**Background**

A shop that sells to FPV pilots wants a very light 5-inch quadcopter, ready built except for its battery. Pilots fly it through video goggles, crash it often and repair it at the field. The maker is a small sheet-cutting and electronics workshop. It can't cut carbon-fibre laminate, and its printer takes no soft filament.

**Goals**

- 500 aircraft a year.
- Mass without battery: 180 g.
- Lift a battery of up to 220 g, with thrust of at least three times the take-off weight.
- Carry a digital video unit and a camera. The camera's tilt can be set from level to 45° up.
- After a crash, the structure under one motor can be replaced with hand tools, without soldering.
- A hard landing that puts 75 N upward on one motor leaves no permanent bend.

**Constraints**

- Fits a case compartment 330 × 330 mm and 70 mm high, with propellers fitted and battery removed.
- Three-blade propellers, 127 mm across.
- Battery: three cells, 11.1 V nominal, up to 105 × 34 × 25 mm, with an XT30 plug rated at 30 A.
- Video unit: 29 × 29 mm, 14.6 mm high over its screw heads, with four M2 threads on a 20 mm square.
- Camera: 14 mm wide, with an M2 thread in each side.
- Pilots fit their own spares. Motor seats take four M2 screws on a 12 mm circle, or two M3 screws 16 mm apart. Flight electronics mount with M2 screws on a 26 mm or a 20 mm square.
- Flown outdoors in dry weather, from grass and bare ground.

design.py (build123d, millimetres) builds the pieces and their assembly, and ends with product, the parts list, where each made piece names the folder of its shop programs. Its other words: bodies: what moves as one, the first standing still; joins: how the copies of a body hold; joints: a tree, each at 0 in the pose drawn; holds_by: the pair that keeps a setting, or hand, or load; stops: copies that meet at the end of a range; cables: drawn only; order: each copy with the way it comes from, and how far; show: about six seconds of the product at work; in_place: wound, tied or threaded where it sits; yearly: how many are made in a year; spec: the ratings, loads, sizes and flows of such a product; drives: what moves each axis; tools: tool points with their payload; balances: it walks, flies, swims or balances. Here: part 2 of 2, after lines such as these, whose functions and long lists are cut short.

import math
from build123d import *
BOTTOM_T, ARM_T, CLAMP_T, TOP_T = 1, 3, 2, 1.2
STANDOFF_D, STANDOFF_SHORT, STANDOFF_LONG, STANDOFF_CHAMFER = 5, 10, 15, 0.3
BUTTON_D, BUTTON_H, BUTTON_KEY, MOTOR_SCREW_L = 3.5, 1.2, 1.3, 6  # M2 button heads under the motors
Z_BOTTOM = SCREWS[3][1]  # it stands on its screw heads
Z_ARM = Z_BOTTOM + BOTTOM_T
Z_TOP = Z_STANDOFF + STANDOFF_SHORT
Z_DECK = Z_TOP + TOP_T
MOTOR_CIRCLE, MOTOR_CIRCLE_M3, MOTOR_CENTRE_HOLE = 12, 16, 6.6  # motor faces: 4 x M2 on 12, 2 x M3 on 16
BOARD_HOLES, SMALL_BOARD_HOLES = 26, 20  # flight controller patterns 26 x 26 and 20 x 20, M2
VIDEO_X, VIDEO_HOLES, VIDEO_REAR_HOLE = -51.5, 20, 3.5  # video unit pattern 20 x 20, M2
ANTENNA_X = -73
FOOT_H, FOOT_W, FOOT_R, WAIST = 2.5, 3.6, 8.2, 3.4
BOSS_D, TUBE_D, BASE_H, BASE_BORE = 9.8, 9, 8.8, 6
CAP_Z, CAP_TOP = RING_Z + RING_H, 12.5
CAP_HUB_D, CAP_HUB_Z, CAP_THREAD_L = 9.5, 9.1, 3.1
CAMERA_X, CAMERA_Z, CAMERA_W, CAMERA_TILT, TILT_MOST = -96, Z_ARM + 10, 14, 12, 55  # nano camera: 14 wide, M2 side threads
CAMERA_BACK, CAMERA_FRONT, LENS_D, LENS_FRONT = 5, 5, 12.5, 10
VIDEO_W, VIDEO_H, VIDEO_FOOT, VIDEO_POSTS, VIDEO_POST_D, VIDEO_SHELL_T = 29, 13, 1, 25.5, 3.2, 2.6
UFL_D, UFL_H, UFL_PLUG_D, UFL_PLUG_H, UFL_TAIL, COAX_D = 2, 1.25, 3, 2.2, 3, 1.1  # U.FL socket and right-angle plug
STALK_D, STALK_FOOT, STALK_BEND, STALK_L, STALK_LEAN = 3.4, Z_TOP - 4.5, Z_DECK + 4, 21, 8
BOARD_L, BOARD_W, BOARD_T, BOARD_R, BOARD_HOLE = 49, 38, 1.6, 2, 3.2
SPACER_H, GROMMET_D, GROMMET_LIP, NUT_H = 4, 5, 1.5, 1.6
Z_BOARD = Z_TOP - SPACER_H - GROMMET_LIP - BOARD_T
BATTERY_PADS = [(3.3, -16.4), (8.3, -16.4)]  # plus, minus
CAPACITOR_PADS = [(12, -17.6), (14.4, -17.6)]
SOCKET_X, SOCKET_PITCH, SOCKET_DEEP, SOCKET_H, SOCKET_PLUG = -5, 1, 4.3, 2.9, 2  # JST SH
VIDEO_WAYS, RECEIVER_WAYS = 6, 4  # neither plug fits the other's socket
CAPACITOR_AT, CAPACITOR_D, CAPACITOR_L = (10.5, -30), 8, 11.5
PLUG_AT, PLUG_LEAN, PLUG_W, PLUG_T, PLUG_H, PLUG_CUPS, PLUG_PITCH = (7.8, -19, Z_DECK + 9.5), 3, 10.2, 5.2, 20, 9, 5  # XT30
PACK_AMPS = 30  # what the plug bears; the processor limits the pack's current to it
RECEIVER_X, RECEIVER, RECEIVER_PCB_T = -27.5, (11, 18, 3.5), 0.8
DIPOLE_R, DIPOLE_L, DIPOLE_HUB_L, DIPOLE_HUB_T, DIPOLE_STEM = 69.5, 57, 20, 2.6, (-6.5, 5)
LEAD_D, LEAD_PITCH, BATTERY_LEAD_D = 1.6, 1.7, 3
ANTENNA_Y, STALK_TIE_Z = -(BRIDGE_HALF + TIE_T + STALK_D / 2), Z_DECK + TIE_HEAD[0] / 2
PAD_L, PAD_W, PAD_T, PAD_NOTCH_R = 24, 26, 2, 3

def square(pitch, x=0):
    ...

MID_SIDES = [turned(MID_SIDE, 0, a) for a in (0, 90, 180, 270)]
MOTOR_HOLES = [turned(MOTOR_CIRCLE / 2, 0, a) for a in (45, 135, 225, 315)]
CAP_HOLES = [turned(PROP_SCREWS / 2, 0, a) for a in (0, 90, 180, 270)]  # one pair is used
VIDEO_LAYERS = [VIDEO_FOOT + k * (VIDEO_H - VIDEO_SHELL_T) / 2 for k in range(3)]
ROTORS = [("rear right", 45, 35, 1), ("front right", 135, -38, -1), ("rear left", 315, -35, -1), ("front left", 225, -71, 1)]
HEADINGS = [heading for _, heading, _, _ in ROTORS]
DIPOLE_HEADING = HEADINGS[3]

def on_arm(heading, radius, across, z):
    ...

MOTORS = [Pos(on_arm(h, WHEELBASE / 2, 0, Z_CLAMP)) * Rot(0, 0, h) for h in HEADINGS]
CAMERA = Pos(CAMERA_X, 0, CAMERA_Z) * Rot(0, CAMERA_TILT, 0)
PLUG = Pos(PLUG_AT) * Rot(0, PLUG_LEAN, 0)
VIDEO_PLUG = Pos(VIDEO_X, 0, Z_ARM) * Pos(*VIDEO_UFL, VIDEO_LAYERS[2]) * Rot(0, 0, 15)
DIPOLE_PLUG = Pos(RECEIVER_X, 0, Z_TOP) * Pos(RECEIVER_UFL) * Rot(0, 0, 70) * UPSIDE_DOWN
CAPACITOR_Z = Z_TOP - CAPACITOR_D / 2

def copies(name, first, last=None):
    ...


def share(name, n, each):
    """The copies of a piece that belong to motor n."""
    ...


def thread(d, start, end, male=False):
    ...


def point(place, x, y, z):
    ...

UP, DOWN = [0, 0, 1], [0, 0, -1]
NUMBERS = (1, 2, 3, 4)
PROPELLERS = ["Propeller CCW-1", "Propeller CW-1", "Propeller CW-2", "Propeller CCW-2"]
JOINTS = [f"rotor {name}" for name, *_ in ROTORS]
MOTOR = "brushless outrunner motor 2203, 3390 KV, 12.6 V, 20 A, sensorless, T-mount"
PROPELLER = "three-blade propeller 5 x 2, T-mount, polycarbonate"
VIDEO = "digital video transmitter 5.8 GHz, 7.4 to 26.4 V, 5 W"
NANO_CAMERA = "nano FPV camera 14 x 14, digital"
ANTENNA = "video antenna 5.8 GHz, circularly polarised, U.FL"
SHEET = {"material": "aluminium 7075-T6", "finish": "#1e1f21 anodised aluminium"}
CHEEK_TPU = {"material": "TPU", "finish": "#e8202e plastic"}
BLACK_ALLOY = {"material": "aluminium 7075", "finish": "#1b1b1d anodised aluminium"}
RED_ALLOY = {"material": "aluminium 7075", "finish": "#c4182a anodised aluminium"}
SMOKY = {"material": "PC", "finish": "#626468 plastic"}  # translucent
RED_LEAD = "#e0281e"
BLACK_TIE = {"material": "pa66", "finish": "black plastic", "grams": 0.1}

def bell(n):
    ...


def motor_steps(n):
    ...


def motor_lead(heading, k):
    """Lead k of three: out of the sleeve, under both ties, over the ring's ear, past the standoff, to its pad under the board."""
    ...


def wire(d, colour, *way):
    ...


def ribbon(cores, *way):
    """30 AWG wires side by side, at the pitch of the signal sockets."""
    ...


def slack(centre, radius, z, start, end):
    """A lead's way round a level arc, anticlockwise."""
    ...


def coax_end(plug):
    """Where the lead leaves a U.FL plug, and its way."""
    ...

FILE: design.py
Z_PARTS = Z_BOARD + BOARD_T
SOCKET_Y = -BOARD_W / 2 + 0.5 - SOCKET_PLUG
VIDEO_FRONT, VIDEO_BACK = VIDEO_X - VIDEO_W / 2 + 0.5, VIDEO_X + VIDEO_W / 2 - 0.5
VIDEO_HIGH = Z_ARM + VIDEO_LAYERS[1] + VIDEO_SHELL_T + 1.3
RECEIVER_Z = Z_TOP - RECEIVER[2] / 2
PLUG_FEET = [(point(PLUG, s * PLUG_PITCH / 2, 0, 0), list(-PLUG.z_axis.direction)) for s in (-1, 1)]
UNDER_PADS = [(*pad, Z_BOARD - BATTERY_LEAD_D / 2) for pad in BATTERY_PADS]
Z_SLACK = Z_BOTTOM + 1.9  # the battery leads, 80 and 90 long, lie in a loop inside the ring's opening

product = {
    "name": "FPV quadcopter drone",
    "yearly": 500,
    "pieces": {
        "Bottom plate": {"folder": "bottom_plate", **SHEET},
        "Clamp plate": {"folder": "clamp_plate", **SHEET, "threads": [thread(3, (x, y, 0), (x, y, CLAMP_T)) for x, y in MID_SIDES]},
        "Top plate": {"folder": "top_plate", **SHEET},
        "Arm": {"folder": "arm", **SHEET},
        "Left cheek": {"folder": "cheek_left", **CHEEK_TPU},
        "Right cheek": {"folder": "cheek_right", **CHEEK_TPU},
        "Grip pad": {"folder": "grip_pad", "material": "rubber", "finish": "#24485a rubber"},
        "Control board": {"folder": "control_board", "material": "FR4", "finish": "black plastic"},
        # The motor comes whole, run in and balanced, from a motor maker
        "Motor base": {"bought": MOTOR, **RED_ALLOY, "grams": 1.3, "threads": [thread(2, (x, y, 0), (x, y, FOOT_H)) for x, y in MOTOR_HOLES]},
        "Stator core": {"bought": MOTOR, "material": "silicon steel", "finish": "#3a4038 paint", "grams": 3.7},
        "Stator winding": {"bought": MOTOR, "material": "copper", "finish": "#74401f paint", "grams": 2.4},
        "Lead sleeve": {"bought": MOTOR, "material": "polyolefin", "finish": "black rubber", "grams": 0.5},
        "Motor bearing": {"bought": MOTOR, "material": "bearing steel", "finish": "steel", "grams": 0.45},
        "Bell cap": {"bought": MOTOR, **RED_ALLOY, "grams": 2.2, "threads": [thread(2, (x, y, CAP_TOP), (x, y, CAP_TOP - CAP_THREAD_L)) for x, y in CAP_HOLES]},
        "Flux ring": {"bought": MOTOR, "material": "steel", "finish": "white paint", "grams": 2.15},
        "Rotor magnet": {"bought": MOTOR, "material": "neodymium", "finish": "nickel", "grams": 0.07},
        "Shim": {"bought": MOTOR, "material": "stainless steel", "grams": 0.02},
        "E-clip": {"bought": MOTOR, "material": "spring steel", "finish": "blackened steel", "grams": 0.1},
        "Propeller CCW": {"bought": f"{PROPELLER}, anticlockwise", **SMOKY, "grams": 2},
        "Propeller CW": {"bought": f"{PROPELLER}, clockwise", **SMOKY, "grams": 2},
        "Standoff": {"bought": "aluminium round spacer M3 x 10, threaded, outside 5", **BLACK_ALLOY, "grams": 0.4,
                     "threads": [thread(3, (0, 0, 0), (0, 0, STANDOFF_SHORT))]},
        "Knurled standoff": {"bought": "aluminium round spacer M3 x 15, threaded, knurled, outside 5", **BLACK_ALLOY, "grams": 0.6,
                             "threads": [thread(3, (0, 0, 0), (0, 0, STANDOFF_LONG))]},
        "Plate screw, nylon patch": {"bought": "ISO4762 M3x6", **RED_ALLOY},
        "Fork screw, nylon patch": {"bought": "ISO4762 M3x8", **RED_ALLOY},
        "Corner screw, nylon patch": {"bought": "ISO4762 M3x10", **RED_ALLOY},
        "Motor screw, thread lock": {"bought": "button head socket screw M2 x 6, class 10.9", "material": "steel", "finish": "blackened steel", "grams": 0.18,
                                     "threads": [thread(2, (0, 0, 0), (0, 0, -MOTOR_SCREW_L), male=True)]},
        "Hub screw, nylon patch": {"bought": "ISO4762 M2x8", "finish": "blackened steel"},
        "Camera screw, nylon patch": {"bought": "ISO4762 M2x5", "finish": "blackened steel"},
        "Video unit screw, thread lock": {"bought": "ISO4762 M2x4", "finish": "blackened steel"},
        "Board screw, thread lock": {"bought": "ISO7045 M2x12", "finish": "stainless steel"},
        "Board nut": {"bought": "ISO4032 M2"},
        "Spacer": {"bought": "hexagon spacer M2 x 4, threaded, 4 across flats, nylon", "material": "nylon", "finish": "black plastic", "grams": 0.05,
                   "threads": [thread(2, (0, 0, 0), (0, 0, SPACER_H))]},
        "Grommet": {"bought": "flight controller damping grommet M2, for a 3.2 hole", "material": "silicone", "finish": "black rubber", "grams": 0.07},
        # The camera's side threads are brass inserts in its housing
        "Camera": {"bought": NANO_CAMERA, "material": "ABS", "finish": "black plastic", "grams": 3.2,
                   "threads": [thread(2, (0, s * CAMERA_W / 2, 0), (0, s * (CAMERA_W / 2 - 3.5), 0)) for s in (1, -1)]},
        "Camera lens": {"bought": NANO_CAMERA, "material": "glass", "finish": "#2a3138 plastic", "grams": 0.3},
        "Video unit": {"bought": VIDEO, "material": "aluminium", "finish": "aluminium", "grams": 13,
                       "threads": [thread(2, (x, y, 0), (x, y, VIDEO_FOOT + VIDEO_SHELL_T)) for x, y in square(VIDEO_HOLES)]},
        "Video unit boards": {"bought": VIDEO, "material": "FR4", "finish": "#1c1a18 plastic", "grams": 6},
        "Video antenna": {"bought": ANTENNA, "material": "coaxial cable", "finish": "black plastic", "grams": 1},
        "Video antenna cap": {"bought": ANTENNA, "material": "PC", "finish": "#4a4a4c plastic", "grams": 1.5},
        "Antenna plug": {"bought": "U.FL plug, right-angle, on the antenna's lead", "material": "brass", "finish": "brass", "grams": 0.05},
        "Receiver": {"bought": "radio receiver 2.4 GHz, 5 V, 0.1 A, in heat-shrink", "material": "FR4", "finish": "black plastic", "grams": 1},
        "Receiver antenna": {"bought": "T dipole antenna 2.4 GHz, U.FL", "material": "TPU", "finish": "black plastic", "grams": 0.9},
        "USB socket": {"bought": "USB type C socket, 16 pins", "material": "stainless steel", "finish": "stainless steel", "grams": 0.5},
        "Video socket": {"bought": f"JST SH socket with plug, {VIDEO_WAYS} ways, 1 A", "material": "nylon", "finish": "white plastic", "grams": 0.2},
        "Signal socket": {"bought": f"JST SH socket with plug, {RECEIVER_WAYS} ways, 1 A", "material": "nylon", "finish": "white plastic", "grams": 0.15},
        "Capacitor": {"bought": "electrolytic capacitor 330 uF 25 V, low ESR, 8 x 11.5", "material": "aluminium", "finish": "#1d1d26 plastic", "grams": 1},
        "Battery plug": {"bought": f"XT30 battery plug, {PACK_AMPS} A, sleeved, with leads", "material": "nylon", "finish": "#26262a rubber", "grams": 1.6},
        "Battery strap": {"bought": "hook-and-loop strap 15 x 200 with buckle", "material": "fabric", "finish": "black fabric", "grams": 3},
        "Arm tie": {"bought": "cable tie 2.5 x 100, nylon, closed round an arm", **BLACK_TIE},
        "Dipole tie": {"bought": "cable tie 2.5 x 100, nylon, closed round arm and dipole", **BLACK_TIE},
        "Bridge tie": {"bought": "cable tie 2.5 x 100, nylon, closed round the nose bridge", **BLACK_TIE},
        "Stalk tie": {"bought": "cable tie 2.5 x 100, nylon, closed round the stalk", **BLACK_TIE},
        "Capacitor tie": {"bought": "cable tie 2.5 x 100, nylon, closed round rail and can", **BLACK_TIE},
    },
    "bodies": {
        "frame": [],
        **{JOINTS[n - 1]: [*bell(n), PROPELLERS[n - 1], *share("Hub screw, nylon patch", n, 2)] for n in NUMBERS},
        "camera": ["Camera-1", "Camera lens-1", *copies("Camera screw, nylon patch", 1, 2)],
    },
    "joins": [
        ["Right cheek-1", "Knurled standoff-1", "press"],
        ["Left cheek-1", "Knurled standoff-2", "press"],
        ["Antenna plug-1", "Video unit boards-1", "press"],
        ["Antenna plug-2", "Receiver-1", "press"],
        *[[part, "Control board-1", "solder"] for part in ("USB socket-1", "Video socket-1", "Signal socket-1")],
        # Double-sided foam tape under the receiver, and the pad's own adhesive backing
        ["Receiver-1", "Top plate-1", "glue"],
        ["Grip pad-1", "Top plate-1", "glue"],
        *[[band, f"Arm-{n}", "tie"] for n in NUMBERS for band in share("Arm tie", n, 2)],
        *[["Dipole tie-1", held, "tie"] for held in ("Arm-4", "Receiver antenna-1")],
        *[["Capacitor tie-1", held, "tie"] for held in ("Top plate-1", "Capacitor-1")],
        ["Bridge tie-1", "Top plate-1", "tie"],
        *[["Stalk tie-1", held, "tie"] for held in ("Bridge tie-1", "Video antenna-1")],
        # Threaded through two slots and closed on itself by hook and loop
        ["Battery strap-1", "Top plate-1", "tie"],
    ],
    "joints": [
        *[{"name": name, "type": "hinge", "on": "frame", "moves": name, "at": point(place, 0, 0, BASE_H / 2), "axis": UP} for name, place in zip(JOINTS, MOTORS)],
        {"name": "camera tilt", "type": "hinge", "on": "frame", "moves": "camera", "at": [CAMERA_X, 0, CAMERA_Z], "axis": [0, 1, 0],
         "range": [-CAMERA_TILT, TILT_MOST - CAMERA_TILT], "holds_by": ["Camera-1", "Left cheek-1"]},
    ],
    "stops": [{"joint": "camera tilt", "at": at, "between": ["Camera-1", "Left cheek-1"]} for at in (-CAMERA_TILT, TILT_MOST - CAMERA_TILT)],
    # 2.8 mN m an ampere in the winding: 10 A lasting, 20 A peak while a rotor speeds up; its propeller takes 15 A at 26,000 rpm on three cells
    "drives": [{"joint": JOINTS[n - 1], "by": [f"Stator core-{n}", f"Flux ring-{n}"], "rated": 0.028, "peak": 0.056, "speed": 156000} for n in NUMBERS],
    # The heaviest pack, 105 x 34 x 25, lies crosswise and centred on the pad, 9 mm clear of the propellers. The plug stands as it does with no pack:
    # its soft leads have a loop of slack under the board, and bring it up behind the pack, through the rear end of the window
    "tools": [{"on": "Grip pad-1", "at": [0, 0, Z_DECK + PAD_T], "payload_kg": 0.22}],
    "balances": True,
    # Rails and what they feed
    #   VBAT 11.1 V (12.6 full), 30 A at most: three-cell pack > XT30 plug > two 16 AWG leads > two shunts on the control board; 330 uF and a surge diode after them
    #   Current limit: the processor reads the shunts in every control cycle, and scales all four throttles back together to hold the pack to PACK_AMPS.
    #     The firmware refuses to arm without this limit, and lets no pilot raise it.
    #     Hover takes 3 to 6 A. The limit gives 21,500 rpm and 3.6 N on all four rotors: their rated 10 A in the windings, at three quarters of the pack's voltage
    #   Motors 1 to 4: VBAT > one bridge of six MOSFETs each, 20 A peak > three 22 AWG leads; position from back-EMF, braking by the bridge
    #   Video unit: VBAT, 0.5 A, and a serial pair > six-way video socket > its lead; it feeds the camera through a coaxial bundle, and its antenna through U.FL plug 1
    #   5 V, 1 A: step-down converter or USB > a diode each, 4.6 V > four-way signal socket > four wires > receiver, 0.1 A; its dipole hangs on U.FL plug 2
    #   3.3 V, 0.6 A: regulator on the 4.6 V rail > processor and gyroscope
    #   3.3 V, 0.6 A, from the pack only: a second regulator on the converter's 5 V > the four motor controllers and the shunt amplifier
    #   Stop: the pilot's arming switch or loss of signal shuts all four bridges off; the plug isolates the aircraft
    #   Protection: the current limit, a low-voltage warning and no fuse, as on all such aircraft; the air of flight cools the board,
    #     and by a temperature sensor at the MOSFETs the processor scales the throttles back before they overheat
    "cables": [
        *[{"d": LEAD_D, "finish": "black rubber", "through": motor_lead(h, k)} for h in HEADINGS for k in range(3)],
        wire(BATTERY_LEAD_D, RED_LEAD, PLUG_FEET[0], ((4.2, -22.3, 15.2), (0.05, -0.2, -1)), ((7.2, -23.2, 7.8), (1, -0.05, -1)), ((14.3, -22.4, Z_SLACK), (1, 0.25, 0)),
             *slack((12.5, -10), 11.2, Z_SLACK, 0, 90), ((4.6, -2.1, Z_SLACK + 0.7), (-1, -1, 0.25)), ((1.3, -10, Z_SLACK + 2.9), (0, -1, 0.35)), (UNDER_PADS[0], (0.65, -1, 0.45))),
        wire(BATTERY_LEAD_D, "#f0f0ec", PLUG_FEET[1], ((9.7, -22.3, 19), (0.05, -0.25, -1)), ((12.3, -22.3, 11.8), (0.65, 0.25, -0.8)), ((18.1, -18.6, Z_SLACK + 3.4), (1, 0.85, -0.1)),
             *slack((14, -8.5), 9.7, Z_SLACK + 3.3, 0, 135), ((4.3, -8.5, Z_SLACK + 3.8), (0, -1, 0.13)), (UNDER_PADS[1], (1, -0.75, 0.3))),
        wire(LEAD_D, RED_LEAD, ((*CAPACITOR_PADS[0], Z_PARTS + 0.8), (-1, 0, 0.05)), ((5.4, -17.7, Z_PARTS + 1.2), (-1, -0.2, 0)), ((0.4, -23.5, Z_PARTS + 2), (-0.1, -1, 0.2)),
             ((5.8, -30.3, CAPACITOR_Z + 1.8), (1, -0.2, 0.05)), ((*CAPACITOR_AT, CAPACITOR_Z + 1.8), (1, 0.1, 0))),
        wire(LEAD_D, "black", ((*CAPACITOR_PADS[1], Z_BOARD - 0.8), (-1, -0.45, -0.1)), ((5.6, -19.4, Z_BOARD - 1.2), (-1, -0.2, 0.1)), ((0.6, -24.9, Z_BOARD), (-0.05, -1, 0.25)),
             ((5.2, -30.7, CAPACITOR_Z - 1.8), (1, -0.25, 0.05)), ((*CAPACITOR_AT, CAPACITOR_Z - 1.8), (1, 0.4, 0))),
        wire(1.8, "black", ((SOCKET_X, SOCKET_Y, Z_PARTS + SOCKET_H / 2), (0, -1, 0)), ((-13, -28.5, 16.8), (-1, 0, 0.1)), ((-26, -22.5, 14.5), (-0.75, 0.65, -0.2)),
             ((VIDEO_BACK, -9.5, VIDEO_HIGH), (-1, 0.8, 0))),
        *ribbon(RECEIVER_WAYS, ((SOCKET_X, SOCKET_Y, Z_BOARD - SOCKET_H / 2), (0, -1, 0)), ((-10, -25.3, 11.5), (-1, 0, 0.35)), ((-20, -19.5, 16.5), (-0.7, 0.7, 0.25)),
                ((RECEIVER_X + 2.5, -RECEIVER[1] / 2, RECEIVER_Z), (0, 1, 0))),
        wire(COAX_D, "black", coax_end(DIPOLE_PLUG), ((-33.5, -20, 17), (-0.6, -0.8, 0)), ((-41, -27, 13), (-0.5, -0.6, -0.7)), (on_arm(DIPOLE_HEADING, 55, -6.5, 3.2), (0.1, -0.75, -0.55)),
             (on_arm(DIPOLE_HEADING, DIPOLE_R + DIPOLE_STEM[0], -1, Z_ARM - DIPOLE_HUB_T / 2), (-0.75, -0.8, 0.25))),
        wire(COAX_D, "black", coax_end(VIDEO_PLUG), ((-74, -11.2, 16.6), (-1, -0.45, -0.35)), ((-81, -9.6, 9.8), (-0.1, 0.3, -1)), ((-76.3, -5.7, 4.7), (1, 0.55, 0.05)),
             ((-72, -3.8, 9.7), (0, -0.1, 1)), ((ANTENNA_X, ANTENNA_Y, STALK_FOOT), UP)),
        {"d": 1.8, "finish": "black rubber", "through": [["camera", point(CAMERA, CAMERA_BACK, 0, 0), list(CAMERA.x_axis.direction)],
                                                         ["frame", [-77.5, 4, Z_ARM + 3], [1, 0.2, 0]], ["frame", [VIDEO_FRONT, 2, VIDEO_HIGH], [1, -0.3, 0.4]]]},
    ],
    "order": [
        # The corner and nose screws stand on their heads in a nest, and pilot the arms, the clamp plate and the standoffs
        {"put": ["Bottom plate-1"]},
        {"put": copies("Corner screw, nylon patch", 1, 4) + copies("Plate screw, nylon patch", 1, 2), "from": DOWN, "travel": 15},
        *[{"put": [arm], "from": UP, "travel": 15} for arm in copies("Arm", 1, 4)],
        {"put": ["Clamp plate-1"], "from": UP, "travel": 10},
        {"put": copies("Standoff", 1, 4) + copies("Knurled standoff", 1, 2), "from": UP, "travel": 10},
        {"put": copies("Fork screw, nylon patch", 1, 4), "from": DOWN, "travel": 12},
        {"put": ["Video unit-1", "Video unit boards-1"], "from": UP, "travel": 20},
        {"put": copies("Video unit screw, thread lock", 1, 4), "from": DOWN, "travel": 10},
        {"put": ["Left cheek-1", "Right cheek-1"], "from": UP, "travel": 20},
        {"put": ["Camera-1", "Camera lens-1"], "from": list(-CAMERA.x_axis.direction), "travel": 25},
        {"put": ["Camera screw, nylon patch-1"], "from": [0, -1, 0], "travel": 10},
        {"put": ["Camera screw, nylon patch-2"], "from": [0, 1, 0], "travel": 10},
        *[step for n in NUMBERS for step in motor_steps(n)],
        # The board lies on the nest in the ring's opening, and all its leads are soldered from above while the frame is open
        {"group": "board", "steps": [
            {"put": ["Control board-1"]},
            {"put": ["USB socket-1", "Video socket-1"], "from": UP, "travel": 10},
            {"put": ["Signal socket-1"], "from": DOWN, "travel": 10},
            {"put": copies("Grommet", 1, 4), "from": UP, "travel": 10}]},
        {"put": ["@board"], "from": UP, "travel": 20},
        {"put": ["Capacitor-1", "Battery plug-1"], "from": UP, "travel": 20},
        {"group": "deck", "steps": [
            {"put": ["Top plate-1"]},
            {"put": ["Battery strap-1"], "in_place": "threaded"},
            {"put": ["Receiver-1"], "from": DOWN, "travel": 10},
            {"put": ["Antenna plug-2"], "from": DOWN, "travel": 10},
            {"put": copies("Board screw, thread lock", 1, 4), "from": UP, "travel": 15},
            {"put": copies("Spacer", 1, 4), "from": DOWN, "travel": 15},
            {"put": ["Bridge tie-1"], "in_place": "tied"},
            {"put": ["Video antenna-1", "Video antenna cap-1"], "from": UP, "travel": 20},
            {"put": ["Stalk tie-1"], "in_place": "tied"}]},
        # The deck is held beside the frame on its leads while the video antenna and the receiver are plugged in
        {"put": ["Antenna plug-1"], "from": UP, "travel": 10},
        {"put": ["@deck"], "from": UP, "travel": 45},
        {"put": copies("Plate screw, nylon patch", 3, 8), "from": UP, "travel": 10},
        {"put": copies("Board nut", 1, 4), "from": DOWN, "travel": 12},
        {"put": ["Capacitor tie-1"], "in_place": "tied"},
        {"put": ["Grip pad-1"], "path": [[0, 0, 2.5], [0, 40, 0]]},
        {"put": copies("Arm tie", 1, 8), "in_place": "tied"},
        {"put": ["Receiver antenna-1"], "from": DOWN, "travel": 10},
        {"put": ["Dipole tie-1"], "in_place": "tied"},
        {"put": PROPELLERS, "from": UP, "travel": 10},
        {"put": copies("Hub screw, nylon patch", 1, 8), "from": UP, "travel": 12},
    ],
    "show": [
        {"move": {"camera tilt": 30}, "seconds": 1},
        {"move": {name: hand * 360 for name, (*_, hand) in zip(JOINTS, ROTORS)}, "seconds": 1.5},
        {"move": {name: hand * 2160 for name, (*_, hand) in zip(JOINTS, ROTORS)}, "seconds": 3, "steady": True},
        {"move": {"camera tilt": 0}, "seconds": 0.5},
    ],
    "spec": {"grams": 180, "volts": 11.1, "use": "outdoor", "mates": [["Top plate-1", f"holes {BOARD_HOLES}"], ["Top plate-1", f"holes {SMALL_BOARD_HOLES}"],
                                                                  ["Arm-1", f"PCD {MOTOR_CIRCLE}"]]},
}
